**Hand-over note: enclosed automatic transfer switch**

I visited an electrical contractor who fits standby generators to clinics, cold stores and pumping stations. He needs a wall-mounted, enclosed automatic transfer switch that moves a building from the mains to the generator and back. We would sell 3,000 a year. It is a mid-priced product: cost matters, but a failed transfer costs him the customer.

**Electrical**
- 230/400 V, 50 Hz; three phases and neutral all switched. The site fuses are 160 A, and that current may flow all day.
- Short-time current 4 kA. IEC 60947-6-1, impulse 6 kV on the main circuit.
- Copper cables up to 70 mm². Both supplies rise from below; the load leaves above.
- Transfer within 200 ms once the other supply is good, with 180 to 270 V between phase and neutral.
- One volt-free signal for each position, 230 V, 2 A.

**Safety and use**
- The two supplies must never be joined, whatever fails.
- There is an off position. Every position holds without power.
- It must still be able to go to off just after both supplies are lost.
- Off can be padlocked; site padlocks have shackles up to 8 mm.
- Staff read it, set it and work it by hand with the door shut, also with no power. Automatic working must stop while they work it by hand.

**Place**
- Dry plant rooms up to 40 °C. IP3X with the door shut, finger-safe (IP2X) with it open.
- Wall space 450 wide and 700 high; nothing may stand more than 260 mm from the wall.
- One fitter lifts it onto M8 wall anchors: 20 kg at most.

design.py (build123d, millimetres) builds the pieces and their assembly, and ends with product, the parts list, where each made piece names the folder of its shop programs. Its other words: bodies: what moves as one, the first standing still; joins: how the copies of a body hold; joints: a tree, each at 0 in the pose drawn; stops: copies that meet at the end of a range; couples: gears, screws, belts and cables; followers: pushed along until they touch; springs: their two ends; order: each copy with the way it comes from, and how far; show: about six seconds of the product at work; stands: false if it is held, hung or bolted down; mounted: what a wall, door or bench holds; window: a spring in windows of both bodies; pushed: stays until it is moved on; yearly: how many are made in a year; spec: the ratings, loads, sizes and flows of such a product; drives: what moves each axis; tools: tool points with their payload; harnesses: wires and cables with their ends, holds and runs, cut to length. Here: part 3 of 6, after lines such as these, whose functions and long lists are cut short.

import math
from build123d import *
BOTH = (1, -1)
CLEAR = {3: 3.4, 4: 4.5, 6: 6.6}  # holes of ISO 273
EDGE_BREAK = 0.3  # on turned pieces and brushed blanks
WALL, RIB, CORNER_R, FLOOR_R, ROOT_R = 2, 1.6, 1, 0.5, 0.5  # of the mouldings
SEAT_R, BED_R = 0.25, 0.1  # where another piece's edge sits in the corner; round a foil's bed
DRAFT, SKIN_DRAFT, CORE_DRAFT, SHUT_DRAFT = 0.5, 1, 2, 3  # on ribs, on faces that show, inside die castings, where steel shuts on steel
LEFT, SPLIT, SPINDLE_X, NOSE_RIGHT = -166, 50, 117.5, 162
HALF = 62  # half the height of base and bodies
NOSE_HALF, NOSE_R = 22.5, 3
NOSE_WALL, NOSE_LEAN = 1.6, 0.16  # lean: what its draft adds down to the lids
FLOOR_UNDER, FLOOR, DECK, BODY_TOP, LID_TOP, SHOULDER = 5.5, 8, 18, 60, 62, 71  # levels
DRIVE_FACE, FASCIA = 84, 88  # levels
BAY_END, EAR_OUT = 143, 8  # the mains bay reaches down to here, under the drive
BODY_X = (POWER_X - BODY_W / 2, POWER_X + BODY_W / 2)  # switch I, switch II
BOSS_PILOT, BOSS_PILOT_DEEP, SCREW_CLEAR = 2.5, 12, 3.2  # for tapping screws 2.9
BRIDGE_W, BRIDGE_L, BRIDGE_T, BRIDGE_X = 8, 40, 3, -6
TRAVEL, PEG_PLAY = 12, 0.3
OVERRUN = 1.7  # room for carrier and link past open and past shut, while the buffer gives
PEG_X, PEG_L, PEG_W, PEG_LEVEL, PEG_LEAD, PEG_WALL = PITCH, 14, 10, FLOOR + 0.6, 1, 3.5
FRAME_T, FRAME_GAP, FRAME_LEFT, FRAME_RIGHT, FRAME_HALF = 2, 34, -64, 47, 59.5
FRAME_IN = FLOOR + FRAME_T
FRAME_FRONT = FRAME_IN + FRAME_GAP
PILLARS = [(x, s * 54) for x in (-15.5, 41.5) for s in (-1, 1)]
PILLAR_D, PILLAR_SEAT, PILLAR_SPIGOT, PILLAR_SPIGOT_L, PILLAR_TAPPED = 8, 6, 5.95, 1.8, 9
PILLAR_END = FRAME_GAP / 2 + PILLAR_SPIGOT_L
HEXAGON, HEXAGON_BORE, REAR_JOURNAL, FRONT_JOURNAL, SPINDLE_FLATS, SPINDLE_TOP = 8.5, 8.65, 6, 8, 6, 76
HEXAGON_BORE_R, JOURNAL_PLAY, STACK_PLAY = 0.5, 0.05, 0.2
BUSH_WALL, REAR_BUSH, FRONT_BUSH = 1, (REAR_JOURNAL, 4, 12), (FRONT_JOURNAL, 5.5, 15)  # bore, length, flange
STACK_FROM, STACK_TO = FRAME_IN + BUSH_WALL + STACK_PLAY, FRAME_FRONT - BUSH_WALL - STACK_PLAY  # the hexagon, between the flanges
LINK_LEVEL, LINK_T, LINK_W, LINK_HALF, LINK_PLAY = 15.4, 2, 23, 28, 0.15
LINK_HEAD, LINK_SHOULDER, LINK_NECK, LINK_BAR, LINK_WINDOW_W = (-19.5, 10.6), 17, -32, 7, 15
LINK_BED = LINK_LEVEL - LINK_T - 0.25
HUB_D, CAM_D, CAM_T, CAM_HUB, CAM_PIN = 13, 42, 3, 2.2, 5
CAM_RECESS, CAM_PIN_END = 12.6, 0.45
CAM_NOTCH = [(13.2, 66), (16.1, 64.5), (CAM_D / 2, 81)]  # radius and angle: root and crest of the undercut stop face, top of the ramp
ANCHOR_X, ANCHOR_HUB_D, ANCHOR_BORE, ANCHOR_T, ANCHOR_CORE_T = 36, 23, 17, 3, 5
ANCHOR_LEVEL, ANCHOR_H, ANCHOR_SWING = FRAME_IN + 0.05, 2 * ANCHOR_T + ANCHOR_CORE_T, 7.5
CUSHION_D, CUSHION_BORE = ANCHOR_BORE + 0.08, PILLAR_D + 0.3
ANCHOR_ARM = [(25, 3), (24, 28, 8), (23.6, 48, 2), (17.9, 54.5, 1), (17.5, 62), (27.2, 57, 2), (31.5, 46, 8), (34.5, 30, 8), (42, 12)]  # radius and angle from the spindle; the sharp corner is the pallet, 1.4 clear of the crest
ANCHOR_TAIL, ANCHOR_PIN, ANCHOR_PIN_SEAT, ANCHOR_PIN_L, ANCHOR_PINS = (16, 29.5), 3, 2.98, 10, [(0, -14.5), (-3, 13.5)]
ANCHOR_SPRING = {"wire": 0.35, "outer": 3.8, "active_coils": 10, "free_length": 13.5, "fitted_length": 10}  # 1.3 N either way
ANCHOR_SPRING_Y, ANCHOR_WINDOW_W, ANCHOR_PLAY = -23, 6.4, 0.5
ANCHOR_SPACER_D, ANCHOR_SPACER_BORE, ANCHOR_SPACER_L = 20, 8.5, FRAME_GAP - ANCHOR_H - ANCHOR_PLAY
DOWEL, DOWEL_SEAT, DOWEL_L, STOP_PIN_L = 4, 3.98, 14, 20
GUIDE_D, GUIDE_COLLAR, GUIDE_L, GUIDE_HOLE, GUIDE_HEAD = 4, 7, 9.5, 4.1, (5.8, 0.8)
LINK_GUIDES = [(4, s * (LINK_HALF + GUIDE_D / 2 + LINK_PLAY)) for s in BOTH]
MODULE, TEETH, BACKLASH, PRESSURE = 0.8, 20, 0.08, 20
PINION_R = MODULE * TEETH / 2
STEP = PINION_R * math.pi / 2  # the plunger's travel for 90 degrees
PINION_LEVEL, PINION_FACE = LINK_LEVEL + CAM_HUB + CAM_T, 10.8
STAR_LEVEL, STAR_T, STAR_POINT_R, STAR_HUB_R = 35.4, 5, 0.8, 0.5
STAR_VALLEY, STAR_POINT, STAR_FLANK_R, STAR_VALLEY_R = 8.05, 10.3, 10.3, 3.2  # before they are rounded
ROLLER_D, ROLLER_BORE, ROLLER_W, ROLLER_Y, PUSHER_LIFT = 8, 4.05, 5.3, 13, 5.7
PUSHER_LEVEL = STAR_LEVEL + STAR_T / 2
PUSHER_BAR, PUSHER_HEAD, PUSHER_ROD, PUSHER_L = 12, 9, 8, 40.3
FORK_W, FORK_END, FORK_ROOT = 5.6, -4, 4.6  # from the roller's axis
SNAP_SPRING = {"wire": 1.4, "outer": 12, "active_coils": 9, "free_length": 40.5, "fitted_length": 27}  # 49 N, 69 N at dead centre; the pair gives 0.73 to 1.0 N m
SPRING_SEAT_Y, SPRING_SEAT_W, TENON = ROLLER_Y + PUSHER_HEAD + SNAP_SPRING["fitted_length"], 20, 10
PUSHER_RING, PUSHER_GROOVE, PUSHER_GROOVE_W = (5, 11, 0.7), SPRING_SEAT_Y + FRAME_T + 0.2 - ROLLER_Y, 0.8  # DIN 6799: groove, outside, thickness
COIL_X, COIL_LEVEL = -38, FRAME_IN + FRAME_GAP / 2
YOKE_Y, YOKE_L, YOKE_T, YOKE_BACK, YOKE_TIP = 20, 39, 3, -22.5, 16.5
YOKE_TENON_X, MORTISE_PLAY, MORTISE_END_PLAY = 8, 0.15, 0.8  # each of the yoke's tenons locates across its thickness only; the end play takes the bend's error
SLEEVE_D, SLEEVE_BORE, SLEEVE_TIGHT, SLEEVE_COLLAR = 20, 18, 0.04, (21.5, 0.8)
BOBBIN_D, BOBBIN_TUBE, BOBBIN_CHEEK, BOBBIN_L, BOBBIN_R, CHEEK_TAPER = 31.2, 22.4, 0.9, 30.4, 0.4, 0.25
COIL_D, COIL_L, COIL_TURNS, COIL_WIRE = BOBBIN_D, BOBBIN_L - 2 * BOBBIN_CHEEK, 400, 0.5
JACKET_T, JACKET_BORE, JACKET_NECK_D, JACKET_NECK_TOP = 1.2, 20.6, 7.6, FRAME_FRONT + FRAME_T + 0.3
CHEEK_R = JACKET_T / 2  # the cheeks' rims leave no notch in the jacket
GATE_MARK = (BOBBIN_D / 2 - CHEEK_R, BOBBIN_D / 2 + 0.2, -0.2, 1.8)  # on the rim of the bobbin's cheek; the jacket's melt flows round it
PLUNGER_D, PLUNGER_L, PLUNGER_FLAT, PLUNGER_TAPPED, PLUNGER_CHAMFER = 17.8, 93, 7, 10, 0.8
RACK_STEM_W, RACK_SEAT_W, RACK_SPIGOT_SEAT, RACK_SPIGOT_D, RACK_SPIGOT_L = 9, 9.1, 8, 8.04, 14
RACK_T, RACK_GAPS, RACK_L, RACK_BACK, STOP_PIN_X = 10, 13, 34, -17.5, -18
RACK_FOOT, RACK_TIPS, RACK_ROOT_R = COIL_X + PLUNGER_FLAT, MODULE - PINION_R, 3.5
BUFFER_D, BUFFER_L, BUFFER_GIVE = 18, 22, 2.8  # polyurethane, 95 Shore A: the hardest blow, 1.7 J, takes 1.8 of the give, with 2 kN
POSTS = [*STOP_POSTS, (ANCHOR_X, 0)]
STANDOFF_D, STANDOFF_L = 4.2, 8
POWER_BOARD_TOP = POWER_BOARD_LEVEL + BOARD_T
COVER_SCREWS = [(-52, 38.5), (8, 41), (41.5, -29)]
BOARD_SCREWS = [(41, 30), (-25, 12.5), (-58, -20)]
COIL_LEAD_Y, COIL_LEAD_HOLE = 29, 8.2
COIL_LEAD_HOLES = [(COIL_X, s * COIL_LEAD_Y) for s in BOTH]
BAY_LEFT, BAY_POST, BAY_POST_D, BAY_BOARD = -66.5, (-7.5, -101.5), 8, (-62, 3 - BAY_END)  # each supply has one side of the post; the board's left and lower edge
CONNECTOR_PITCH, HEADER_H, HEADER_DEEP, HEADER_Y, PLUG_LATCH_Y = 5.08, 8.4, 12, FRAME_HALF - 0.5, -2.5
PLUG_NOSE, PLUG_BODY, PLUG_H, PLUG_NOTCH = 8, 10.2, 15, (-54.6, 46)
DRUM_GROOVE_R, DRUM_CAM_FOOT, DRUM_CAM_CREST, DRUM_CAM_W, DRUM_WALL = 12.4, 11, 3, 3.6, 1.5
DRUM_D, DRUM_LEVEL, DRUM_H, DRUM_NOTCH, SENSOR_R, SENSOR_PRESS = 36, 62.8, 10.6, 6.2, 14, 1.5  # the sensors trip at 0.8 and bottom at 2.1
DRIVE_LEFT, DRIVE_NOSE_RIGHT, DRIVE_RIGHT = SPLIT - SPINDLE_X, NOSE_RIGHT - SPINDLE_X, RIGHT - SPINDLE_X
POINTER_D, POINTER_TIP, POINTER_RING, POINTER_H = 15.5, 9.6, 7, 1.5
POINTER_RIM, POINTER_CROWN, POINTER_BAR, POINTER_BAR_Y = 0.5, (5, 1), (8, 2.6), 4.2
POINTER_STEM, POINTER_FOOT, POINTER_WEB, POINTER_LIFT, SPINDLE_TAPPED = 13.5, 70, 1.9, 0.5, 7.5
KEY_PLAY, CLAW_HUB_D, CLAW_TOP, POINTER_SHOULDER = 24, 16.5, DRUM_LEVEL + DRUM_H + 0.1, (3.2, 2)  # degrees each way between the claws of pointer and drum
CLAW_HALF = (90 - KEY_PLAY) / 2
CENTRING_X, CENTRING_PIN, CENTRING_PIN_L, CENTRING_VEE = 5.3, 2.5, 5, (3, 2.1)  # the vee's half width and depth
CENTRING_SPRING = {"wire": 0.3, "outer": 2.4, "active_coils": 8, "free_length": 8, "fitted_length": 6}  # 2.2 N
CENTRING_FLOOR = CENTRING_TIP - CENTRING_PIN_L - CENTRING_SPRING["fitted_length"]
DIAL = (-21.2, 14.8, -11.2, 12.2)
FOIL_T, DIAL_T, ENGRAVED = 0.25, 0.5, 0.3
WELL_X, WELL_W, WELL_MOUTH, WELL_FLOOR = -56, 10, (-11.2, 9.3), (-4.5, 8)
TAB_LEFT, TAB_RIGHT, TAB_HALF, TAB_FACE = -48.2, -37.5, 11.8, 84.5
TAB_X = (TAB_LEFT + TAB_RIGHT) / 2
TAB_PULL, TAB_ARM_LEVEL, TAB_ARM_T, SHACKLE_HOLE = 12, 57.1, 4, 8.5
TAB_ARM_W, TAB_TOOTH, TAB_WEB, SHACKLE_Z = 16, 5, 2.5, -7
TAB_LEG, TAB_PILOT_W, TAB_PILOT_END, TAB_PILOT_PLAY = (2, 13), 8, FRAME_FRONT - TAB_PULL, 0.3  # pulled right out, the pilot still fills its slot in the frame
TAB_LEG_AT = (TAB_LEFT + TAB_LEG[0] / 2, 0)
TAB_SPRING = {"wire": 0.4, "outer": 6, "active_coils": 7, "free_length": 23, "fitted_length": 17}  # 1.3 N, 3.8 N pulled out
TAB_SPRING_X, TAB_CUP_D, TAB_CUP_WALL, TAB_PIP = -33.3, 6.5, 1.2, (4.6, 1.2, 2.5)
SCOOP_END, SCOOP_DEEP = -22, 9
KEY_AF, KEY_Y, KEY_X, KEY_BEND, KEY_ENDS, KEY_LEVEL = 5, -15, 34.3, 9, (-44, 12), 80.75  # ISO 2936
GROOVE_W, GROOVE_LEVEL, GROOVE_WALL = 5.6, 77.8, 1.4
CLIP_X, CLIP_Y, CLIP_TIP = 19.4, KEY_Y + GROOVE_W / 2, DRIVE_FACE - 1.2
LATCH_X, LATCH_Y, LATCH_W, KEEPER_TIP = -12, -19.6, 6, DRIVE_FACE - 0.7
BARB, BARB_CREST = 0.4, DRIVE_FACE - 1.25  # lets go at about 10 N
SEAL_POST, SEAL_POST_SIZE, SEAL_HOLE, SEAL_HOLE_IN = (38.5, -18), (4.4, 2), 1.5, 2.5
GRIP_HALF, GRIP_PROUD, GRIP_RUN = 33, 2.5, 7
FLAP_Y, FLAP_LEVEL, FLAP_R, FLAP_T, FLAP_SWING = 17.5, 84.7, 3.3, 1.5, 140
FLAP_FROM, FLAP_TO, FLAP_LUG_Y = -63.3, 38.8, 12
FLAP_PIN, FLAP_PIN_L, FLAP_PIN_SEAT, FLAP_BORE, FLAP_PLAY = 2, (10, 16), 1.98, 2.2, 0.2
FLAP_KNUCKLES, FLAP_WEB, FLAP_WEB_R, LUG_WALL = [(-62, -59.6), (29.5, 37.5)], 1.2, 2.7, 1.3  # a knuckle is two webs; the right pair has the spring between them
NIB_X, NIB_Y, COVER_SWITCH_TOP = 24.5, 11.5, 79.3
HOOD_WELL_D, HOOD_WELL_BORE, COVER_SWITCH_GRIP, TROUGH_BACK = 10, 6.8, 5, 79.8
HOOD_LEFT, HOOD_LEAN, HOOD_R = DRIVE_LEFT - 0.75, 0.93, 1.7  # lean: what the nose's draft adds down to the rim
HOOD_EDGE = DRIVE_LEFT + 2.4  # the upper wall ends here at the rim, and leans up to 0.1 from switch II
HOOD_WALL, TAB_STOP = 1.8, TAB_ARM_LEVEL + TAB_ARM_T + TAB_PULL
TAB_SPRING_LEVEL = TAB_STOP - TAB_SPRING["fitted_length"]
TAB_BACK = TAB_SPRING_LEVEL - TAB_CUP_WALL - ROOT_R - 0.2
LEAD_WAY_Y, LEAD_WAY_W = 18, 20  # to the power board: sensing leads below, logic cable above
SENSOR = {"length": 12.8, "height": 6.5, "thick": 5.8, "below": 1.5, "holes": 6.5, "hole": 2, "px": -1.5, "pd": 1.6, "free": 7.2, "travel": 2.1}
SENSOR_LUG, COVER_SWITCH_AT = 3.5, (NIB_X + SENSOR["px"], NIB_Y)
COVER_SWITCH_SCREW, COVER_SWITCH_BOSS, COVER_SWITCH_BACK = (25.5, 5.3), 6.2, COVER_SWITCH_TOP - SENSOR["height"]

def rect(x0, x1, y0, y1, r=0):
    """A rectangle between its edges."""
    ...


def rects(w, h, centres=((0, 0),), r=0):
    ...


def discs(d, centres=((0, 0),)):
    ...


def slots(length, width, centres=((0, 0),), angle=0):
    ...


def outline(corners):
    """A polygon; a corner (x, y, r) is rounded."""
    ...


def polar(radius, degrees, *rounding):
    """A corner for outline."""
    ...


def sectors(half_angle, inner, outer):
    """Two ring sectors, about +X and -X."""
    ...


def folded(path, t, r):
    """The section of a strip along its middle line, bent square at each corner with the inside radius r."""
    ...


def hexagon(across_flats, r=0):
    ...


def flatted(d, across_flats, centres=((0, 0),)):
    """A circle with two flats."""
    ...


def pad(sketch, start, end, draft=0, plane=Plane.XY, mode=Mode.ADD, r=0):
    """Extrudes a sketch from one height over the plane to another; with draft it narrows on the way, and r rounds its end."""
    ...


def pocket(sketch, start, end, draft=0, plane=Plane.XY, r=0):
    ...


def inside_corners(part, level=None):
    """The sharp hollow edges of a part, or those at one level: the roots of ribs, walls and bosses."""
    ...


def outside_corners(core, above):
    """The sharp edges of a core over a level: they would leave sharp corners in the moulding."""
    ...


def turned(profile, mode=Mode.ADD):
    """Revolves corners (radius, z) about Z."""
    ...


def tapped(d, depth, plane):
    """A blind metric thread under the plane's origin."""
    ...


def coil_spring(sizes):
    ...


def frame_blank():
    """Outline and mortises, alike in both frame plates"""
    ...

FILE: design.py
def make_rear_frame_plate():
    with BuildPart() as plate:
        pad(frame_blank(), 0, FRAME_T)
        pocket(discs(REAR_JOURNAL + 2 * BUSH_WALL), 0, FRAME_T)
        pocket(discs(PILLAR_SEAT, PILLARS + POSTS), 0, FRAME_T)
        pocket(discs(GUIDE_HOLE, LINK_GUIDES), 0, FRAME_T)
        pocket(rects(ANCHOR_SPRING["fitted_length"], ANCHOR_SPRING["outer"] + 0.3, [(ANCHOR_X, ANCHOR_SPRING_Y)]), 0, FRAME_T)
    return plate.part


def make_front_frame_plate():
    with BuildPart() as plate:
        pad(frame_blank(), 0, FRAME_T)
        pocket(discs(FRONT_JOURNAL + 2 * BUSH_WALL), 0, FRAME_T)
        pocket(discs(PILLAR_SEAT, PILLARS + POSTS), 0, FRAME_T)
        pocket(discs(STANDOFF_D, COVER_SCREWS + BOARD_SCREWS), 0, FRAME_T)
        pocket(slots(2 * (STEP + BUFFER_GIVE) + DOWEL, DOWEL + 0.2, [(STOP_PIN_X, 0)], 90), 0, FRAME_T)  # the rack's pin stops the plunger turning
        pocket(slots(PUSHER_LIFT + DOWEL + 0.8, DOWEL + 0.15, [(0, s * (ROLLER_Y + PUSHER_LIFT / 2)) for s in BOTH], 90), 0, FRAME_T)
        pocket(discs(COIL_LEAD_HOLE, COIL_LEAD_HOLES), 0, FRAME_T)
        pocket(rects(TAB_LEG[0] + 2 * TAB_PILOT_PLAY, TAB_PILOT_W + 2 * TAB_PILOT_PLAY, [TAB_LEG_AT], ROOT_R), 0, FRAME_T)  # guides the padlock tab
    return plate.part


def pillar_profile():
    """From the middle out to one spigot."""
    r, spigot, shoulder = PILLAR_D / 2, PILLAR_SPIGOT / 2, FRAME_GAP / 2
    return [(0, 0), (r, 0), (r, shoulder), (spigot, shoulder), (spigot, PILLAR_END - EDGE_BREAK), (spigot - EDGE_BREAK, PILLAR_END), (0, PILLAR_END)]


def make_frame_pillar():
    """Its spigots hold the two plates, and so the spindle's bushes, in line. The origin lies in its middle"""
    with BuildPart() as pillar:
        turned(pillar_profile())
        tapped(4, PILLAR_TAPPED, Plane.XY.offset(PILLAR_END))
        mirror(about=Plane.XY)
    return pillar.part


def make_stop_post():
    """Stands in both frame plates, and takes the blow of rack or anchor and the 525 N of the hand key"""
    with BuildPart() as post:
        turned(pillar_profile())
        mirror(about=Plane.XY)
    return post.part


def make_stop_buffer():
    """A sleeve on the stop post, which ends the rack's travel at I or II; wherever it lies between the plates, it meets the whole rack"""
    with BuildPart() as buffer:
        pad(discs(BUFFER_D), -BUFFER_L / 2, BUFFER_L / 2)
        pocket(discs(PILLAR_D), -BUFFER_L / 2, BUFFER_L / 2)
    return buffer.part


def guide_stud_profile(tail):
    """From the top down to the plate's face, then the tail."""
    r, collar, bed = GUIDE_D / 2, GUIDE_COLLAR / 2, LINK_BED - FRAME_IN
    return [(0, GUIDE_L), (r - 0.5, GUIDE_L), (r, GUIDE_L - 1), (r, bed), (collar, bed), (collar, 0), (r, 0), *tail]


def make_link_guide_stud():
    """Riveted into the rear plate; the links lie on its collar and run along its pin"""
    r, (head, high) = GUIDE_D / 2, GUIDE_HEAD
    with BuildPart() as stud:
        turned(guide_stud_profile([(r, -FRAME_T), (head / 2, -FRAME_T), (head / 2, -FRAME_T - high, 0.5), (0, -FRAME_T - high)]))
    return stud.part


def make_spindle():
    rear, front, top = STACK_FROM - FLOOR, STACK_TO - FLOOR, SPINDLE_TOP - FLOOR
    with BuildPart() as spindle:
        pad(discs(REAR_JOURNAL - JOURNAL_PLAY), 0, rear)
        pad(hexagon(HEXAGON), rear, front)
        pad(discs(FRONT_JOURNAL - JOURNAL_PLAY), front, top)
        ends = spindle.edges().group_by(Axis.Z)
        chamfer(ends[0] + ends[-1], EDGE_BREAK)
        pocket(rects(4, 10, [(s * (SPINDLE_FLATS / 2 + 2), 0) for s in BOTH]), DRUM_LEVEL - FLOOR, top)
        tapped(2.5, SPINDLE_TAPPED, Plane.XY.offset(top))
    return spindle.part


def cam_disc():
    """Its notch has a stop face at each end."""
    with BuildSketch() as disc:
        Circle(CAM_D / 2)
        edge = [*CAM_NOTCH, (CAM_D, 60)]
        add(outline([(0, 0), *[polar(r, a) for r, a in edge], (CAM_D, 0), *[polar(r, -a) for r, a in edge[::-1]]]), mode=Mode.SUBTRACT)
        Circle(CAM_NOTCH[0][0])
        fillet(disc.vertices().sort_by_distance((0, 0, 0))[:2], 0.4)
    return disc.sketch


def make_interlock_cam():
    """Two stand face to face; each pin works one link, and their rims work the anchor"""
    back = CAM_HUB + CAM_T
    with BuildPart() as cam:
        pad(cam_disc(), CAM_HUB, back)
        pad(discs(HUB_D), 0, CAM_HUB)
        pad(discs(CAM_PIN, [(-TRAVEL, -TRAVEL)]), CAM_PIN_END, CAM_HUB)
        pocket(discs(CAM_RECESS), back, back - BUSH_WALL, 10)  # takes the rear bush's flange
        pocket(hexagon(HEXAGON_BORE, HEXAGON_BORE_R), 0, back)
    return cam.part


def anchor_blank(arms):
    """About the anchor's post: the eye, the tail and the seats of two pins."""
    with BuildSketch() as blank:
        Circle(ANCHOR_HUB_D / 2)
        add([rect(-ANCHOR_TAIL[0] / 2, ANCHOR_TAIL[0] / 2, -ANCHOR_TAIL[1], 0, 3), discs(3 * ANCHOR_PIN, ANCHOR_PINS[1:])])
        for s in arms:
            add(outline([polar(r, s * a, *rounding) for r, a, *rounding in ANCHOR_ARM]).moved(Pos(-ANCHOR_X, 0)))
        add([discs(ANCHOR_BORE), discs(ANCHOR_PIN_SEAT, ANCHOR_PINS)], mode=Mode.SUBTRACT)
    return blank.sketch


def make_anchor_plate():
    """The stop at 0; one lies beside each cam. Away from 0 the rim lifts one pallet and so holds the other before a stop face, which
    strikes it 4 degrees past 0. Only when the selector has come to rest does the spring centre the anchor and free both ways"""
    with BuildPart() as plate:
        pad(anchor_blank(BOTH), 0, ANCHOR_T)
        pocket(rects(ANCHOR_SPRING["fitted_length"], ANCHOR_WINDOW_W, [(0, ANCHOR_SPRING_Y)]), 0, ANCHOR_T)
    return plate.part


def make_anchor_core():
    """Between the anchor plates, clear of the links"""
    with BuildPart() as core:
        pad(anchor_blank(()), 0, ANCHOR_CORE_T)
    return core.part


def make_anchor_cushion():
    """The anchor turns on its post by this bush of polyurethane, which gives 2 under a blow of 1.7 J"""
    with BuildPart() as cushion:
        pad(discs(CUSHION_D), 0, ANCHOR_H)
        pocket(discs(CUSHION_BORE), 0, ANCHOR_H)
    return cushion.part


def make_anchor_spacer():
    with BuildPart() as spacer:  # keeps the anchor beside the cams
        pad(discs(ANCHOR_SPACER_D), 0, ANCHOR_SPACER_L)
        pocket(discs(ANCHOR_SPACER_BORE), 0, ANCHOR_SPACER_L)
    return spacer.part


def make_anchor_spring():
    """Lies half in the rear plate's window and half in the anchor's"""
    return coil_spring(ANCHOR_SPRING)


def switch_link(switch):
    """The cam's pin crosses the window freely up to dead centre, then throws the link. While the other
    switch is shut, the pin runs along the window's arc and holds this one open. A second arc lets it
    overrun while the rack's buffer gives, without driving the carrier on"""
    side = (1, -1)[switch]
    span, carrier = PEG_X + (PEG_L + PEG_PLAY) / 2, BODY_X[switch] + BRIDGE_X - SPINDLE_X
    last = BODY_X[-1] + BRIDGE_X - SPINDLE_X + span + (TRAVEL + 2 * OVERRUN) * (switch == 0)
    windows = [(carrier - span, carrier + span), (last + LINK_BAR, LINK_NECK)]  # round its carrier's pegs; to save mass
    if switch == 0:
        windows.append((carrier + span + LINK_BAR, last))  # passes the other carrier's pegs and buffer
    flank = CAM_PIN / 2 + LINK_PLAY
    reach = math.hypot(TRAVEL, TRAVEL) + flank
    edge = [(LINK_HEAD[1], LINK_HALF, 3), (LINK_HEAD[0], LINK_HALF, 3), (LINK_HEAD[0], LINK_SHOULDER, 3), (LINK_NECK, LINK_W / 2, 5), (carrier - span - LINK_BAR, LINK_W / 2, 3)]
    with BuildSketch() as window:
        Circle(reach)
        add(rect(flank, 30, -30, 30), mode=Mode.SUBTRACT)
        add(discs(2 * reach, [(-TRAVEL - 2 * LINK_PLAY, 0)]) & rect(0, reach, 0, side * reach))
        add(rect(-TRAVEL - flank, flank, 0, side * (reach + 1), 1))
        add(slots(HUB_D + TRAVEL + 2 * OVERRUN, HUB_D + 2 * OVERRUN, [(-TRAVEL / 2, 0)]))
    with BuildPart() as link:
        pad(outline(edge + [(x, -y, r) for x, y, r in edge[::-1]]), 0, LINK_T)
        pocket(window.sketch, 0, LINK_T)
        for ends in windows:
            pocket(rect(*ends, -LINK_WINDOW_W / 2, LINK_WINDOW_W / 2, WALL), 0, LINK_T)
    return link.part


def make_long_link():
    return switch_link(0)


def make_short_link():
    return switch_link(1)

def make_pinion():
    base_r, root, tip = PINION_R * math.cos(math.radians(PRESSURE)), PINION_R - 1.25 * MODULE, PINION_R + MODULE

    def flank(r, side):
        unrolled = [math.tan(a) - a for a in (math.radians(PRESSURE), math.acos(min(base_r / r, 1)))]
        angle = (math.pi * MODULE / 2 - BACKLASH / 2) / (2 * PINION_R) + unrolled[0] - unrolled[1]
        return (r * math.cos(angle), side * r * math.sin(angle))

    with BuildSketch() as tooth:
        with BuildLine():
            for s in BOTH:
                Spline([flank(base_r + (tip - base_r) * (k / 4) ** 1.5, s) for k in range(5)])
            Polyline(flank(base_r, 1), flank(root - 0.3, 1), flank(root - 0.3, -1), flank(base_r, -1))
            ThreePointArc(flank(tip, -1), (tip, 0), flank(tip, 1))
        make_face()
    with BuildPart() as pinion:
        with BuildSketch():
            Circle(root)
            with PolarLocations(0, TEETH):
                add(tooth.sketch)
        extrude(amount=PINION_FACE)
        pad(discs(HUB_D), PINION_FACE, STAR_LEVEL - PINION_LEVEL)
        pocket(hexagon(HEXAGON_BORE, HEXAGON_BORE_R), 0, STAR_LEVEL - PINION_LEVEL)
    return pinion.part


def rack_blank(foot=RACK_FOOT):
    edge = [(RACK_TIPS, RACK_L / 2), (RACK_BACK, RACK_L / 2), (RACK_BACK, RACK_STEM_W / 2, RACK_ROOT_R), (foot, RACK_STEM_W / 2)]
    return outline(edge + [(c[0], -c[1], *c[2:]) for c in edge[::-1]])


def make_rack():
    """A T, whose spigot is pressed through the plunger. The origin lies on the pinion's axis"""
    pitch, lean, half = math.pi * MODULE, math.tan(math.radians(PRESSURE)), RACK_T / 2
    roots, gap = -PINION_R - 1.25 * MODULE, pitch / 4 + BACKLASH / 4
    mouth, floor = gap + MODULE * lean, gap - 1.25 * MODULE * lean
    with BuildPart() as rack:
        with BuildSketch():
            add(rack_blank())
            with GridLocations(0, pitch, 1, RACK_GAPS):
                Polygon((RACK_TIPS, -mouth), (RACK_TIPS, mouth), (roots, floor), (roots, -floor), align=None, mode=Mode.SUBTRACT)
        extrude(amount=half, both=True)
        pocket(discs(DOWEL_SEAT, [(STOP_PIN_X, 0)]), -half, half)
        pad(discs(RACK_SPIGOT_D), RACK_FOOT, RACK_FOOT - RACK_SPIGOT_L, plane=Plane.YZ)
        chamfer(rack.edges().group_by(Axis.X)[0], 2 * EDGE_BREAK)
    return rack.part


def star_outline():
    with BuildSketch() as quarter:
        with BuildLine():
            for s in BOTH:
                RadiusArc((0, STAR_VALLEY), (s * STAR_POINT, STAR_POINT), s * STAR_FLANK_R)
            Polyline((-STAR_POINT, STAR_POINT), (0, 0), (STAR_POINT, STAR_POINT))
        make_face()
    with BuildSketch() as star:
        with PolarLocations(0, 4):
            add(quarter.sketch)
        fillet(star.vertices().sort_by_distance((0, 0, 0))[:4], STAR_VALLEY_R)
        fillet(star.vertices().sort_by_distance((0, 0, 0))[-4:], STAR_POINT_R)
    return star.sketch


def make_star_wheel():
    """Four valleys hold the positions; the points between them are the dead centres"""
    with BuildPart() as star:
        pad(star_outline(), 0, STAR_T)
        pad(discs(HUB_D), STAR_T, STACK_TO - STAR_LEVEL)
        fillet(star.faces().filter_by(Axis.Z).sort_by(Axis.Z)[1].inner_wires()[0].edges(), STAR_HUB_R)
        pocket(hexagon(HEXAGON_BORE, HEXAGON_BORE_R), 0, STACK_TO - STAR_LEVEL)
    return star.part


def make_spring_pusher():
    """A fork for the roller on a guide rod, along Z from the roller's axis. A ring in its groove keeps seat and spring on it as one cartridge"""
    with BuildPart() as pusher:
        pad(rects(PUSHER_BAR, PUSHER_BAR), FORK_END, PUSHER_HEAD)
        pad(discs(PUSHER_ROD), PUSHER_HEAD, PUSHER_L)
        chamfer(pusher.edges().group_by(Axis.Z)[-1], EDGE_BREAK)
        turned([(r, PUSHER_GROOVE + z) for r, z in ((PUSHER_RING[0] / 2, 0), (PUSHER_ROD, 0), (PUSHER_ROD, PUSHER_GROOVE_W), (PUSHER_RING[0] / 2, PUSHER_GROOVE_W))], Mode.SUBTRACT)
        pocket(rects(PUSHER_BAR, FORK_W), FORK_END, FORK_ROOT)
        pocket(discs(DOWEL_SEAT), -PUSHER_BAR, PUSHER_BAR, plane=Plane.XZ)
    return pusher.part


def make_roller():
    with BuildPart() as roller:
        pad(discs(ROLLER_D), -ROLLER_W / 2, ROLLER_W / 2)
        chamfer(roller.edges().filter_by(GeomType.CIRCLE), EDGE_BREAK)
        pocket(discs(ROLLER_BORE), -ROLLER_W, ROLLER_W)
    return roller.part


def make_snap_spring():
    return coil_spring(SNAP_SPRING)


def make_spring_seat():
    with BuildPart() as seat:
        pad(rects(SPRING_SEAT_W, FRAME_GAP), 0, FRAME_T)
        pad(rects(TENON, FRAME_GAP + 2 * FRAME_T, r=0.5), 0, FRAME_T)
        pocket(discs(PUSHER_ROD + 0.2, [(0, COIL_LEVEL - PUSHER_LEVEL)]), 0, FRAME_T)
    return seat.part


def make_solenoid_yoke():
    """A U round the coil, whose axis is Z; its tenons stand in both frame plates"""
    back, half = YOKE_BACK + YOKE_T / 2, FRAME_GAP / 2
    with BuildPart() as yoke:
        pad(folded([(YOKE_TIP, YOKE_T / 2), (back, YOKE_T / 2), (back, YOKE_L - YOKE_T / 2), (YOKE_TIP, YOKE_L - YOKE_T / 2)], YOKE_T, YOKE_T), -half, half, plane=Plane.XZ)
        pad(rects(YOKE_T, 2 * TENON, [(back, YOKE_L / 2)]), -half - FRAME_T, half + FRAME_T, plane=Plane.XZ)
        pad(rects(TENON, YOKE_T, [(YOKE_TENON_X, YOKE_T / 2)]), -half - FRAME_T, half + FRAME_T, plane=Plane.XZ)
        pocket(discs(SLEEVE_D), 0, YOKE_L)
    return yoke.part


def sleeve_outside():
    r, (collar, thick) = (SLEEVE_D + SLEEVE_TIGHT) / 2, SLEEVE_COLLAR
    return [(r - 0.25, 0), (r, 0.8), (r, YOKE_L), (collar / 2, YOKE_L), (collar / 2, YOKE_L + thick)]


def make_solenoid_sleeve():
    """Pressed through both legs of the yoke up to its collar"""
    bore = SLEEVE_BORE / 2
    with BuildPart() as sleeve:
        turned([(bore, EDGE_BREAK), (bore + EDGE_BREAK, 0), *sleeve_outside(), (bore, YOKE_L + SLEEVE_COLLAR[1])])
    return sleeve.part


def bobbin_bore(s):
    """From the middle out through one end."""
    bore, middle = SLEEVE_D / 2 + 0.1, BOBBIN_L / 2
    return [(0, middle), (bore, middle), (bore + 0.35, middle + s * BOBBIN_L), (0, middle + s * BOBBIN_L)]


def make_solenoid_bobbin():
    tube, rim = BOBBIN_TUBE / 2, BOBBIN_D / 2
    cheek = [(0, 0), (rim, 0, CHEEK_R), (rim, BOBBIN_CHEEK), (tube, BOBBIN_CHEEK + CHEEK_TAPER, BOBBIN_R)]
    with BuildPart() as bobbin:
        turned(cheek + [(r, BOBBIN_L - z, *rounding) for r, z, *rounding in cheek[::-1]])
        for s in BOTH:
            turned(bobbin_bore(s), Mode.SUBTRACT)
    return bobbin.part


def make_solenoid_coil():
    """3 ohms: a step takes part of one half-wave, 60 to 90 A at its peak and 17 A2s"""
    with BuildPart() as coil:
        turned([(BOBBIN_TUBE / 2, CHEEK_TAPER, BOBBIN_R), (COIL_D / 2, 0), (COIL_D / 2, COIL_L), (BOBBIN_TUBE / 2, COIL_L - CHEEK_TAPER, BOBBIN_R)])
    return coil.part


def bobbin_envelope(grow=0):
    """The outline of the wound bobbin, from the axis round to the axis."""
    rim, r = BOBBIN_D / 2 + grow, CHEEK_R + grow
    return [(0, -grow), (rim, -grow, r), (rim, BOBBIN_L + grow, r), (0, BOBBIN_L + grow)]


def gate_mark():
    """What is left of the bobbin's gate."""
    with BuildPart() as mark:
        pad(rect(*GATE_MARK), CHEEK_R / 2 - 0.1, BOBBIN_CHEEK + 0.1)
    return mark.part


def make_coil_jacket():
    """Moulded all round winding and cheeks; its neck takes the moulded-in leads through the front plate and keeps the coil from turning"""
    neck = COIL_LEAD_Y - YOKE_Y - (YOKE_L - BOBBIN_L) / 2
    with BuildPart() as jacket:
        turned(bobbin_envelope(JACKET_T))
        pad(discs(JACKET_NECK_D, [(0, neck)]), BOBBIN_D / 2, JACKET_NECK_TOP - COIL_LEVEL, CORE_DRAFT, Plane.XZ, r=FLOOR_R)
        turned(bobbin_envelope(), Mode.SUBTRACT)
        add(gate_mark(), mode=Mode.SUBTRACT)
        pocket(discs(JACKET_BORE), -JACKET_T, BOBBIN_L + JACKET_T)
    return jacket.part


def make_solenoid_plunger():
    """Shared by both coils: each draws it toward its own end"""
    end = PLUNGER_L / 2
    with BuildPart() as plunger:
        pad(discs(PLUNGER_D), -end, end)
        chamfer(plunger.edges().filter_by(GeomType.CIRCLE), PLUNGER_CHAMFER)
        pocket(rects(PLUNGER_D, RACK_SEAT_W), PLUNGER_FLAT, PLUNGER_D, plane=Plane.YZ)
        pocket(discs(RACK_SPIGOT_SEAT), -PLUNGER_D, PLUNGER_D, plane=Plane.YZ)
        tapped(5, PLUNGER_TAPPED, Plane.XY.offset(end))  # for the auxiliary rod
    return plunger.part


def drum_groove(grow=0):
    half = DRUM_NOTCH / 2 + 0.3 + grow
    return rect(-DRUM_D, grow - DRUM_GROOVE_R, -half, half, ROOT_R + grow)


def make_position_drum():
    """Its groove lets the padlock tab out at 0 only; the cam on its back presses the position sensors; the pointer drives it by two claws"""
    cam = DRUM_LEVEL - POWER_BOARD_TOP - SENSOR["below"] - SENSOR["free"] + SENSOR_PRESS
    hub = POINTER_FOOT - DRUM_LEVEL - 0.05
    with BuildPart() as room:
        pad(discs(DRUM_D - 2 * DRUM_WALL), DRUM_H, DRUM_WALL, CORE_DRAFT)
        pocket(drum_groove(DRUM_WALL + 0.3), DRUM_WALL, DRUM_H, CORE_DRAFT)
        pocket(rects(DRUM_D, RIB), DRUM_WALL, hub - 1, CORE_DRAFT)
        pocket(discs(CLAW_HUB_D + 0.6), DRUM_WALL, hub, CORE_DRAFT)
    with BuildPart() as drum:
        pad(discs(DRUM_D), DRUM_H, 0, SKIN_DRAFT)
        pad(outline([(-DRUM_CAM_FOOT / 2, 0), (-DRUM_CAM_CREST / 2, -cam), (DRUM_CAM_CREST / 2, -cam), (DRUM_CAM_FOOT / 2, 0)]),
            SENSOR_R - DRUM_CAM_W / 2, SENSOR_R + DRUM_CAM_W / 2, plane=Plane.YZ)
        add(room.part, mode=Mode.SUBTRACT)
        fillet(inside_corners(drum.part).filter_by_position(Axis.Z, DRUM_WALL / 2, DRUM_H), ROOT_R)
        pocket(drum_groove(), 0, DRUM_H, SKIN_DRAFT)
        pad(sectors(CLAW_HALF, SPINDLE_FLATS / 2 - 0.5, CLAW_HUB_D / 2), hub, DRUM_H, SKIN_DRAFT)
        pocket(flatted(FRONT_JOURNAL + 0.4, SPINDLE_FLATS + 0.4), DRUM_H, 0, SKIN_DRAFT)
        pocket(discs(CENTRING_PIN + 0.2, [(CENTRING_X, 0)]), DRUM_H, CENTRING_FLOOR - DRUM_LEVEL, DRAFT)
    return drum.part


def make_pointer():
    """The hub in the dial, with the socket for the key. Its claws have play, so that the springs run ahead of the hand from dead centre on."""
    r, stem, foot, seat = POINTER_D / 2, POINTER_STEM / 2, POINTER_FOOT - DRIVE_FACE - POINTER_LIFT, SPINDLE_TOP - DRIVE_FACE - POINTER_LIFT
    shoulder = (r * math.sqrt(1 - (r / POINTER_TIP) ** 2), r * r / POINTER_TIP)
    claws = CLAW_TOP - DRIVE_FACE - POINTER_LIFT
    with BuildPart() as pointer:
        with BuildSketch():
            with BuildLine():
                ThreePointArc((-shoulder[0], shoulder[1]), (0, -r), shoulder)
                FilletPolyline(shoulder, (0, POINTER_TIP), (-shoulder[0], shoulder[1]), radius=2)
            make_face()
        extrude(amount=POINTER_H, dir=(0, 0, 1))
        turned([(0, 0), (POINTER_TIP, 0), (POINTER_TIP, POINTER_RIM), (*POINTER_CROWN, 12), (0, POINTER_CROWN[1])], Mode.INTERSECT)
        pad(discs(POINTER_RING), 0, POINTER_H, 2)
        pad(slots(*POINTER_BAR, [(0, POINTER_BAR_Y)], 90), 0, POINTER_H, 2)
        turned([(0, 0.2), (stem + 0.7, 0.2), (stem + 0.7, 0), (stem, 0, 0.4), (stem - 0.25, foot), (0, foot)])
        for z, play in ((POINTER_H, 0.36), (seat + POINTER_WEB, 0.06)):  # socket for the key, ISO 2936 size 5
            with BuildSketch(Plane.XY.offset(z)):
                add(hexagon(KEY_AF + play, 0.35 + play / 2))
        loft(ruled=True, mode=Mode.SUBTRACT)
        # bore on the spindle, gaps between the claws, and the vees for the centring pin
        pocket(discs(FRONT_JOURNAL + 0.3), foot, seat, SKIN_DRAFT)
        pocket(sectors(90 - CLAW_HALF, SPINDLE_FLATS / 2, POINTER_STEM), foot, claws, SKIN_DRAFT)
        pocket(outline([(-CENTRING_VEE[0], claws), (CENTRING_VEE[0], claws), (0, claws + CENTRING_VEE[1], 0.6)]), -r, r, plane=Plane.YZ)
        pocket(discs(POINTER_SHOULDER[0] + 0.3), seat, seat + POINTER_WEB, 3)
    return pointer.part


def make_centring_spring():
    """Its pin brings the pointer back in line with the spindle when the key is let go"""
    return coil_spring(CENTRING_SPRING)


def tab_cup():
    """The seat of the return spring in the tab's arm"""
    with BuildPart() as cup:
        pad(discs(TAB_CUP_D, [(TAB_SPRING_X - TAB_X, 0)]), TAB_ARM_LEVEL + TAB_ARM_T - TAB_FACE, TAB_SPRING_LEVEL - TAB_FACE, SKIN_DRAFT, r=SEAT_R)
    return cup.part


def tab_leg():
    """Seen along X: its shoulders stand on the front plate, and its pilot runs in that plate's slot"""
    root, shoulder, end = (level - TAB_FACE for level in (TAB_BACK + 1, FRAME_FRONT + FRAME_T, TAB_PILOT_END))
    edge = [(TAB_LEG[1] / 2, root), (TAB_LEG[1] / 2, shoulder, ROOT_R), (TAB_PILOT_W / 2, shoulder, SEAT_R), (TAB_PILOT_W / 2, end, CORNER_R)]
    return outline(edge + [(-c[0], *c[1:]) for c in edge[::-1]])


def make_padlock_tab():
    """Pulled out, it shows its eye and sets its tooth in the drum. The origin lies in its face."""
    half, drum, cup = (TAB_RIGHT - TAB_LEFT) / 2, -TAB_X - DRUM_D / 2, TAB_CUP_D / 2 + TAB_CUP_WALL
    arm, floor, back = (level - TAB_FACE for level in (TAB_ARM_LEVEL, TAB_SPRING_LEVEL - TAB_CUP_WALL, TAB_BACK))
    leg, tooth = TAB_LEG[0] - half, DRUM_NOTCH / 2 - 0.2
    with BuildPart() as tab:
        for end in (half, -half):
            pad(rect(-TAB_HALF, TAB_HALF, back, 0, 0.6), leg, end, DRAFT, Plane.YZ)
        # arm with its tooth, boss for the spring, and a leg that is guided in the frame
        pad(rect(-TAB_ARM_W / 2, TAB_ARM_W / 2, arm, arm + TAB_ARM_T), half, drum + TAB_TOOTH, DRAFT, Plane.YZ)
        for s in BOTH:
            pocket(outline([(drum - 1, s * TAB_ARM_W), (drum - 1, s * tooth, CORNER_R), (drum + TAB_TOOTH, s * (tooth - 0.1)), (drum + TAB_TOOTH, s * TAB_ARM_W)]), back, 0)
        pad(rect(-cup, cup, floor, arm + 1), half, TAB_SPRING_X - TAB_X + cup, DRAFT, Plane.YZ)
        fillet(inside_corners(tab.part), ROOT_R)
        pad(tab_leg(), leg, -half, DRAFT, Plane.YZ)
        pocket(rect(WALL - TAB_HALF, TAB_HALF - WALL, back + WALL, -WALL, CORNER_R), -half, half - TAB_WEB, DRAFT, Plane.YZ, FLOOR_R)
        pocket(slots(TAB_ARM_W - WALL, WALL, [(0, arm + TAB_ARM_T / 2)]), half - TAB_WEB, half - TAB_WEB / 2, SHUT_DRAFT, Plane.YZ, FLOOR_R)  # cores the arm's root
        add(tab_cup(), mode=Mode.SUBTRACT)
        pocket(discs(SHACKLE_HOLE, [(0, SHACKLE_Z)]), 0, half, plane=Plane.YZ)
    return tab.part


def make_tab_spring():
    """Draws the tab in when the padlock is off, so that its tooth cannot creep into the drum and bar a transfer"""
    return coil_spring(TAB_SPRING)


def key_bed(width, over=0):
    """The L in which the key lies."""
    return folded([(TAB_LEFT - 0.35 - over, KEY_Y), (KEY_X, KEY_Y), (KEY_X, KEY_ENDS[1] + 0.4 + over)], width, KEY_BEND - width / 2)


def plug_notch():
    """Takes the bodies of the control plugs right up to their headers"""
    with BuildPart() as notch:
        pad(rect(*PLUG_NOTCH, HEADER_Y - 1.2, HALF + 3, WALL), SHOULDER, POWER_BOARD_TOP - 0.5, SHUT_DRAFT, r=FLOOR_R)
    return notch.part


def service_well(grow=0):
    """A funnel down to the jack."""
    with BuildPart() as well:
        for level, (low, high), half in ((DRIVE_FACE, WELL_MOUTH, WELL_W / 2 + grow), (SHOULDER, WELL_FLOOR, WELL_W / 2 - 0.25 + grow)):
            with BuildSketch(Plane.XY.offset(level)):
                add(rect(WELL_X - half, WELL_X + half, low - grow, high + grow))
        loft(ruled=True)
    return well.part


def finger_scoop(left, floor, grow=0):
    with BuildPart() as scoop:
        pad(outline([(left, DRIVE_FACE), (left + 0.2, floor), (SCOOP_END - 0.5 + grow, floor, 8 + grow), (SCOOP_END + grow, DRIVE_FACE)]), -NOSE_HALF, NOSE_HALF, plane=Plane.XZ)
        pad(rect(DRIVE_LEFT, 0, KEY_Y + 1.5 - grow, TAB_HALF + 0.3 + grow), DRIVE_FACE, floor, SKIN_DRAFT, mode=Mode.INTERSECT)
    return scoop.part


def nose_room():
    """Behind the face, round the walls of hinge trough, service well, finger scoop, key bed and cover switch"""
    inner, side, bed = DRIVE_FACE - WALL, NOSE_HALF + HOOD_LEAN - NOSE_WALL, GROOVE_LEVEL - HOOD_WALL
    left, right = HOOD_LEFT + LUG_WALL, DRIVE_NOSE_RIGHT + HOOD_LEAN - HOOD_WALL
    with BuildPart() as room:
        pad(rect(left, right, -side, side, HOOD_R), DECK, inner, SKIN_DRAFT)
        pocket(outline([(FLAP_LUG_Y + 1, inner), (FLAP_Y - 2, TROUGH_BACK, 4), (HALF, TROUGH_BACK), (HALF, inner)]), left, right, plane=Plane.YZ)
        add([service_well(RIB), finger_scoop(TAB_LEFT - WALL, TAB_STOP, HOOD_WALL)], mode=Mode.SUBTRACT)
        pocket(key_bed(GROOVE_W + 2 * GROOVE_WALL, WALL), inner, bed, DRAFT)
        pocket(rects(7.2, 5.4, [(CLIP_X, CLIP_Y + 1)]), inner, bed, DRAFT)
        pocket(rects(SENSOR["length"] + 2 * WALL, SENSOR["thick"] + 3, [COVER_SWITCH_AT]), inner, COVER_SWITCH_TOP - COVER_SWITCH_GRIP, SKIN_DRAFT)
        pocket(discs(COVER_SWITCH_BOSS, [COVER_SWITCH_SCREW]), inner, COVER_SWITCH_BACK, SKIN_DRAFT)
        fillet(outside_corners(room.part, LID_TOP), SEAT_R)
        for x0, x1 in ((left, FLAP_FROM - 0.1), (FLAP_TO + 0.3, right)):  # cores keep the hinge's lugs from sinking
            pad(rect(x0, x1, FLAP_LUG_Y + 0.6, side, HOOD_R), DECK, FASCIA - LUG_WALL, SKIN_DRAFT, r=SEAT_R)
    return room.part


def hood_hollow():
    """The room under hood and nose, with its ways out for the plunger and the leads; switch II closes the left side"""
    side, roof = HALF - HOOD_WALL, SHOULDER - WALL
    with BuildPart() as hollow:
        pad(rect(HOOD_LEFT + LUG_WALL, DRIVE_RIGHT - HOOD_WALL, -side, side, HOOD_R), DECK, roof, SKIN_DRAFT, r=FLOOR_R)
        pad(rect(DRIVE_LEFT - 3, 0, 0, side), DECK, LID_TOP, SKIN_DRAFT)
        pad(rect(DRIVE_LEFT - 6, HOOD_EDGE, 0, HALF + 5), DECK, LID_TOP, SHUT_DRAFT)
        pad(rect(DRIVE_LEFT - 6, 0, -HALF, NOSE_HALF), DECK, LID_TOP, SHUT_DRAFT)
        pad(rect(BAY_LEFT + HOOD_WALL, DRIVE_RIGHT - HOOD_WALL, HOOD_WALL - BAY_END, 0, HOOD_R), DECK, roof, SKIN_DRAFT, r=FLOOR_R)
        pad(rects(SLEEVE_COLLAR[0] + 3, 8, [(COIL_X, HALF - 1)]), DECK, COIL_LEVEL + SLEEVE_COLLAR[0] / 2 + 1, SHUT_DRAFT, r=WALL)
        pad(rects(6, LEAD_WAY_W, [(DRIVE_LEFT + 1, s * LEAD_WAY_Y) for s in BOTH]), LID_TOP, roof, SHUT_DRAFT, r=CORNER_R)
        add(nose_room())
    return hollow.part


def face_recesses():
    """Service well, guide of the padlock tab, finger scoop, key bed, holes for pointer, nib and latch, and the hinge's trough."""
    with BuildPart() as recesses:
        add(service_well())
        pad(rect(TAB_LEFT - 0.35, TAB_RIGHT + 0.35, -TAB_HALF - 0.35, TAB_HALF + 0.35, ROOT_R), DRIVE_FACE, TAB_STOP, DRAFT)
        pad(rect(TAB_LEFT - 0.35, TAB_RIGHT + 0.35, KEY_Y, 0), DRIVE_FACE, GROOVE_LEVEL, DRAFT, r=FLOOR_R)
        add(finger_scoop(TAB_RIGHT - 1, DRIVE_FACE - SCOOP_DEEP))
        pad(key_bed(GROOVE_W), DRIVE_FACE, GROOVE_LEVEL, DRAFT, r=FLOOR_R)
        pad(rects(4.4, 4.6, [(CLIP_X, CLIP_Y)]), DRIVE_FACE, GROOVE_LEVEL, DRAFT)
        pad(discs(POINTER_STEM + 0.5), DRIVE_FACE, DRIVE_FACE - WALL, SKIN_DRAFT)
        pad(rect(NIB_X - 1.6, NIB_X + 1.6, NIB_Y - 3.1, NIB_Y + 1.5, SEAT_R), DRIVE_FACE, COVER_SWITCH_TOP, DRAFT)
        pad(rects(LATCH_W + 0.6, 2, [(LATCH_X, LATCH_Y)]), DRIVE_FACE, DRIVE_FACE - 3, DRAFT)
        pad(discs(2 * (FLAP_R + FLAP_PLAY), [(FLAP_Y, FLAP_LEVEL)]), FLAP_FROM, FLAP_TO, plane=Plane.YZ)
        pad(rect(-2 * FLAP_R, 0, 0, FLAP_R).moved(Pos(FLAP_Y, FLAP_LEVEL) * Rot(0, 0, -FLAP_SWING)), FLAP_FROM, FLAP_TO, plane=Plane.YZ)  # the lifted cover lies on this bevel
    return recesses.part


def clip_window(top=DRIVE_FACE - 1.8):
    """Under the barb of the key's clip"""
    with BuildPart() as window:
        pad(rects(4, 1.9, [(CLIP_X, CLIP_Y - 0.6)]), GROOVE_LEVEL - HOOD_WALL, top, SHUT_DRAFT)
    return window.part


def make_drive_cover():
    """Hood and nose over the drive. Z is the level."""
    with BuildPart() as nose:  # with the lugs of the hinge
        pad(rect(HOOD_LEFT, DRIVE_NOSE_RIGHT + HOOD_LEAN, -NOSE_HALF - HOOD_LEAN, NOSE_HALF + HOOD_LEAN), DECK, FASCIA, SKIN_DRAFT)
        pocket(outline([(-HALF, DRIVE_FACE), (FLAP_LUG_Y, DRIVE_FACE, SEAT_R), (FLAP_LUG_Y + 0.07, FASCIA), (-HALF, FASCIA)]), HOOD_LEFT, DRIVE_RIGHT, plane=Plane.YZ)
        for end, r in ((0, WALL), (-1, NOSE_R)):
            fillet(nose.edges().group_by(Axis.Z)[-1].sort_by(Axis.Y)[end], r)
        pocket(outline([(FLAP_FROM, DRIVE_FACE), (FLAP_TO, DRIVE_FACE), (FLAP_TO + 0.07, FASCIA), (FLAP_FROM - 0.07, FASCIA)]), 0, -HALF, plane=Plane.XZ)
    with BuildPart() as clip:
        pad(outline([(CLIP_Y, GROOVE_LEVEL), (CLIP_Y + 1.35, GROOVE_LEVEL), (CLIP_Y + 1, DRIVE_FACE), (CLIP_Y - 0.1, DRIVE_FACE), (CLIP_Y - 0.9, CLIP_TIP), (CLIP_Y, DRIVE_FACE - 1.8)]),
            0, DRIVE_RIGHT, plane=Plane.YZ)
        pad(rects(2.3, 6, [(CLIP_X, CLIP_Y)]), GROOVE_LEVEL, DRIVE_FACE, DRAFT, mode=Mode.INTERSECT)
    with BuildPart() as well:
        r, roof = HOOD_WELL_D / 2, SHOULDER - WALL
        turned([(0, POWER_BOARD_TOP), (r - 0.27, POWER_BOARD_TOP), (r, roof, SEAT_R), (r + 0.3, roof), (r + 0.3, roof + 1), (0, roof + 1)])
    with BuildPart() as cover:
        pad(rect(HOOD_LEFT, DRIVE_RIGHT, -HALF, HALF, HOOD_R + LUG_WALL), DECK, SHOULDER, SKIN_DRAFT)
        pad(rect(BAY_LEFT, DRIVE_RIGHT, -BAY_END, 0, HOOD_R + LUG_WALL), DECK, SHOULDER, SKIN_DRAFT)  # over the mains bay
        add(nose.part)
        fillet(inside_corners(cover.part, SHOULDER), ROOT_R)
        add(hood_hollow(), mode=Mode.SUBTRACT)
        with Locations(*COVER_SCREWS, BAY_POST):
            add(well.part)
        pad(slots(*TAB_PIP[:2], [(TAB_SPRING_X, 0)], 90), TAB_STOP, TAB_STOP - TAB_PIP[2], SHUT_DRAFT)  # centres the tab's spring
        add(face_recesses(), mode=Mode.SUBTRACT)
        pocket(rect(*DIAL, 0.6), DRIVE_FACE, DRIVE_FACE - DIAL_T, r=BED_R)
        pocket(rects(SENSOR["length"] + 0.3, SENSOR["thick"] + 0.3, [COVER_SWITCH_AT]), COVER_SWITCH_TOP - COVER_SWITCH_GRIP, COVER_SWITCH_TOP, DRAFT)  # seat of the cover switch
        pocket(discs(BOSS_PILOT, [COVER_SWITCH_SCREW]), COVER_SWITCH_BACK, DRIVE_FACE - NOSE_WALL, DRAFT)
        for wide, x in ((4, NIB_X - 5.2), (1.6, NIB_X + 3.8)):
            pocket(rects(wide, 4.2, [(x, NIB_Y - 0.5)], ROOT_R), COVER_SWITCH_TOP, DRIVE_FACE - WALL, SKIN_DRAFT, r=SEAT_R)
        add(clip.part)
        add(clip_window(), mode=Mode.SUBTRACT)
        # hinge and keeper of the clear cover, post for a sealing wire
        pocket(discs(FLAP_PIN_SEAT, [(FLAP_Y, FLAP_LEVEL)]), DRIVE_LEFT, DRIVE_RIGHT, plane=Plane.YZ)
        pad(outline([(LATCH_Y - 1.1, DRIVE_FACE - 0.1), (LATCH_Y - BARB - 0.05, KEEPER_TIP), (LATCH_Y - 1.1, DRIVE_FACE - 1.4)]), LATCH_X - LATCH_W / 2 - 0.3, LATCH_X + LATCH_W / 2 + 0.3, plane=Plane.YZ)
        pad(slots(*SEAL_POST_SIZE, [SEAL_POST], 45), DRIVE_FACE, FASCIA, SKIN_DRAFT)
        # bores of the screw wells, and the notch for the plugs
        pocket(discs(HOOD_WELL_BORE, [*COVER_SCREWS, BAY_POST]), SHOULDER, POWER_BOARD_TOP + WALL, SKIN_DRAFT, r=SEAT_R)
        pocket(discs(CLEAR[3], [*COVER_SCREWS, BAY_POST]), SHOULDER, POWER_BOARD_TOP)
        add(plug_notch(), mode=Mode.SUBTRACT)
    return cover.part


def cover_grip():
    """The swell at the clear cover's lower edge."""
    with BuildPart() as grip:
        with BuildSketch(Plane.XZ.offset(NOSE_HALF + FLAP_Y)):
            with BuildLine():
                bow = ThreePointArc((LATCH_X + GRIP_HALF, FLAP_R), (LATCH_X, FLAP_R + GRIP_PROUD), (LATCH_X - GRIP_HALF, FLAP_R))
                Line(bow @ 1, bow @ 0)
            make_face()
        extrude(amount=GRIP_RUN + 1, dir=(0, GRIP_RUN, -GRIP_PROUD))
        split(bisect_by=Plane.XY.offset(FLAP_R - 0.1))
    return grip.part


def catch_window():
    """Through the clear cover, over the barb of its catch."""
    shank, top, root, crest = LATCH_Y - FLAP_Y - BARB, 2 * FLAP_R, KEEPER_TIP - FLAP_LEVEL, BARB_CREST - FLAP_LEVEL
    with BuildPart() as window:
        pad(outline([(shank - 1.25, top), (shank + 0.42, top), (shank, root), (shank - BARB, crest), (shank - 1.1, crest)]), DRIVE_LEFT, 0, plane=Plane.YZ)
        pad(rects(LATCH_W + 1.3, LATCH_W, [(LATCH_X, shank)]), top, crest, SHUT_DRAFT, mode=Mode.INTERSECT)
    return window.part

def make_clear_cover():
    """Shut: automatic. Lifted: manual. The origin lies on its hinge."""
    left, right = DRIVE_LEFT + 0.4, DRIVE_NOSE_RIGHT - 0.3
    top, bottom = FLAP_LUG_Y - FLAP_Y - 0.4, 0.3 - NOSE_HALF - FLAP_Y
    under, face, latch = FLAP_R - FLAP_T, DRIVE_FACE - FLAP_LEVEL, LATCH_Y - FLAP_Y
    nib = COVER_SWITCH_TOP + SENSOR["below"] + SENSOR["free"] - SENSOR["height"] - SENSOR_PRESS - FLAP_LEVEL
    with BuildPart() as crown:
        pad(rect(DRIVE_LEFT, DRIVE_RIGHT, -HALF, 0), -FLAP_R, FLAP_R)
        add(cover_grip())
    with BuildPart() as hollow:
        add(crown.part.moved(Pos(0, 0, -FLAP_T)))
        pad(rect(left + FLAP_WEB, right - FLAP_WEB, bottom + FLAP_WEB, top + WALL, 0.6), face, 2 * FLAP_R, SKIN_DRAFT, mode=Mode.INTERSECT)
        fillet(outside_corners(hollow.part, 0), SEAT_R)
    with BuildPart() as webs:
        pad(slots(4 * FLAP_WEB_R, 2 * FLAP_WEB_R, [(0, FLAP_WEB_R)], 90), FLAP_FROM, FLAP_TO, plane=Plane.YZ)
        pad(rects(FLAP_WEB, HALF, [(x, 0) for pair in FLAP_KNUCKLES for x in pair]), under, -FLAP_R, SKIN_DRAFT, mode=Mode.INTERSECT)
    with BuildPart() as catch:  # clicks shut
        root, tip, shank = FLAP_R + 0.7, face - 2.5, latch - BARB
        barb = [(shank, KEEPER_TIP - FLAP_LEVEL), (shank - BARB, BARB_CREST - FLAP_LEVEL), (shank + 0.1, tip)]
        pad(outline([(latch + 0.95, root), (shank, root), *barb, (latch + 0.3, tip), (latch + 0.55, BARB_CREST - FLAP_LEVEL)]), DRIVE_LEFT, 0, plane=Plane.YZ)
        pad(rects(LATCH_W, LATCH_W, [(LATCH_X, latch)]), root, tip, SKIN_DRAFT, mode=Mode.INTERSECT)
    with BuildSketch() as back:
        add([discs(2 * FLAP_R), rect(top - 1, 0, 0, FLAP_R)])
        add([discs(2 * under), rect(top - 1, 0, 0, under), rect(-HALF, HALF, -HALF, 0)], mode=Mode.SUBTRACT)
    with BuildPart() as flap:
        add(crown.part)
        pad(rect(left, right, bottom, top, 0.8), face, 2 * FLAP_R, SKIN_DRAFT, mode=Mode.INTERSECT)
        add(hollow.part, mode=Mode.SUBTRACT)
        pad(back.sketch, FLAP_FROM + FLAP_PLAY, FLAP_TO - FLAP_PLAY, plane=Plane.YZ)
        add([webs.part, catch.part])
        pad(rects(2.4, 2, [(NIB_X, NIB_Y - FLAP_Y)]), under, nib, SKIN_DRAFT)  # presses the cover switch
        fillet(inside_corners(flap.part), SEAT_R)
        add(catch_window(), mode=Mode.SUBTRACT)
        pocket(discs(FLAP_BORE), FLAP_FROM, FLAP_TO, plane=Plane.YZ)
        pocket(slots(*[size + 1 for size in SEAL_POST_SIZE], [(SEAL_POST[0], SEAL_POST[1] - FLAP_Y)], 45), under, FLAP_R)
        pocket(discs(SEAL_HOLE, [(x, bottom + SEAL_HOLE_IN) for x in (left + SEAL_HOLE_IN, right - SEAL_HOLE_IN)]), under, FLAP_R)
    return flap.part
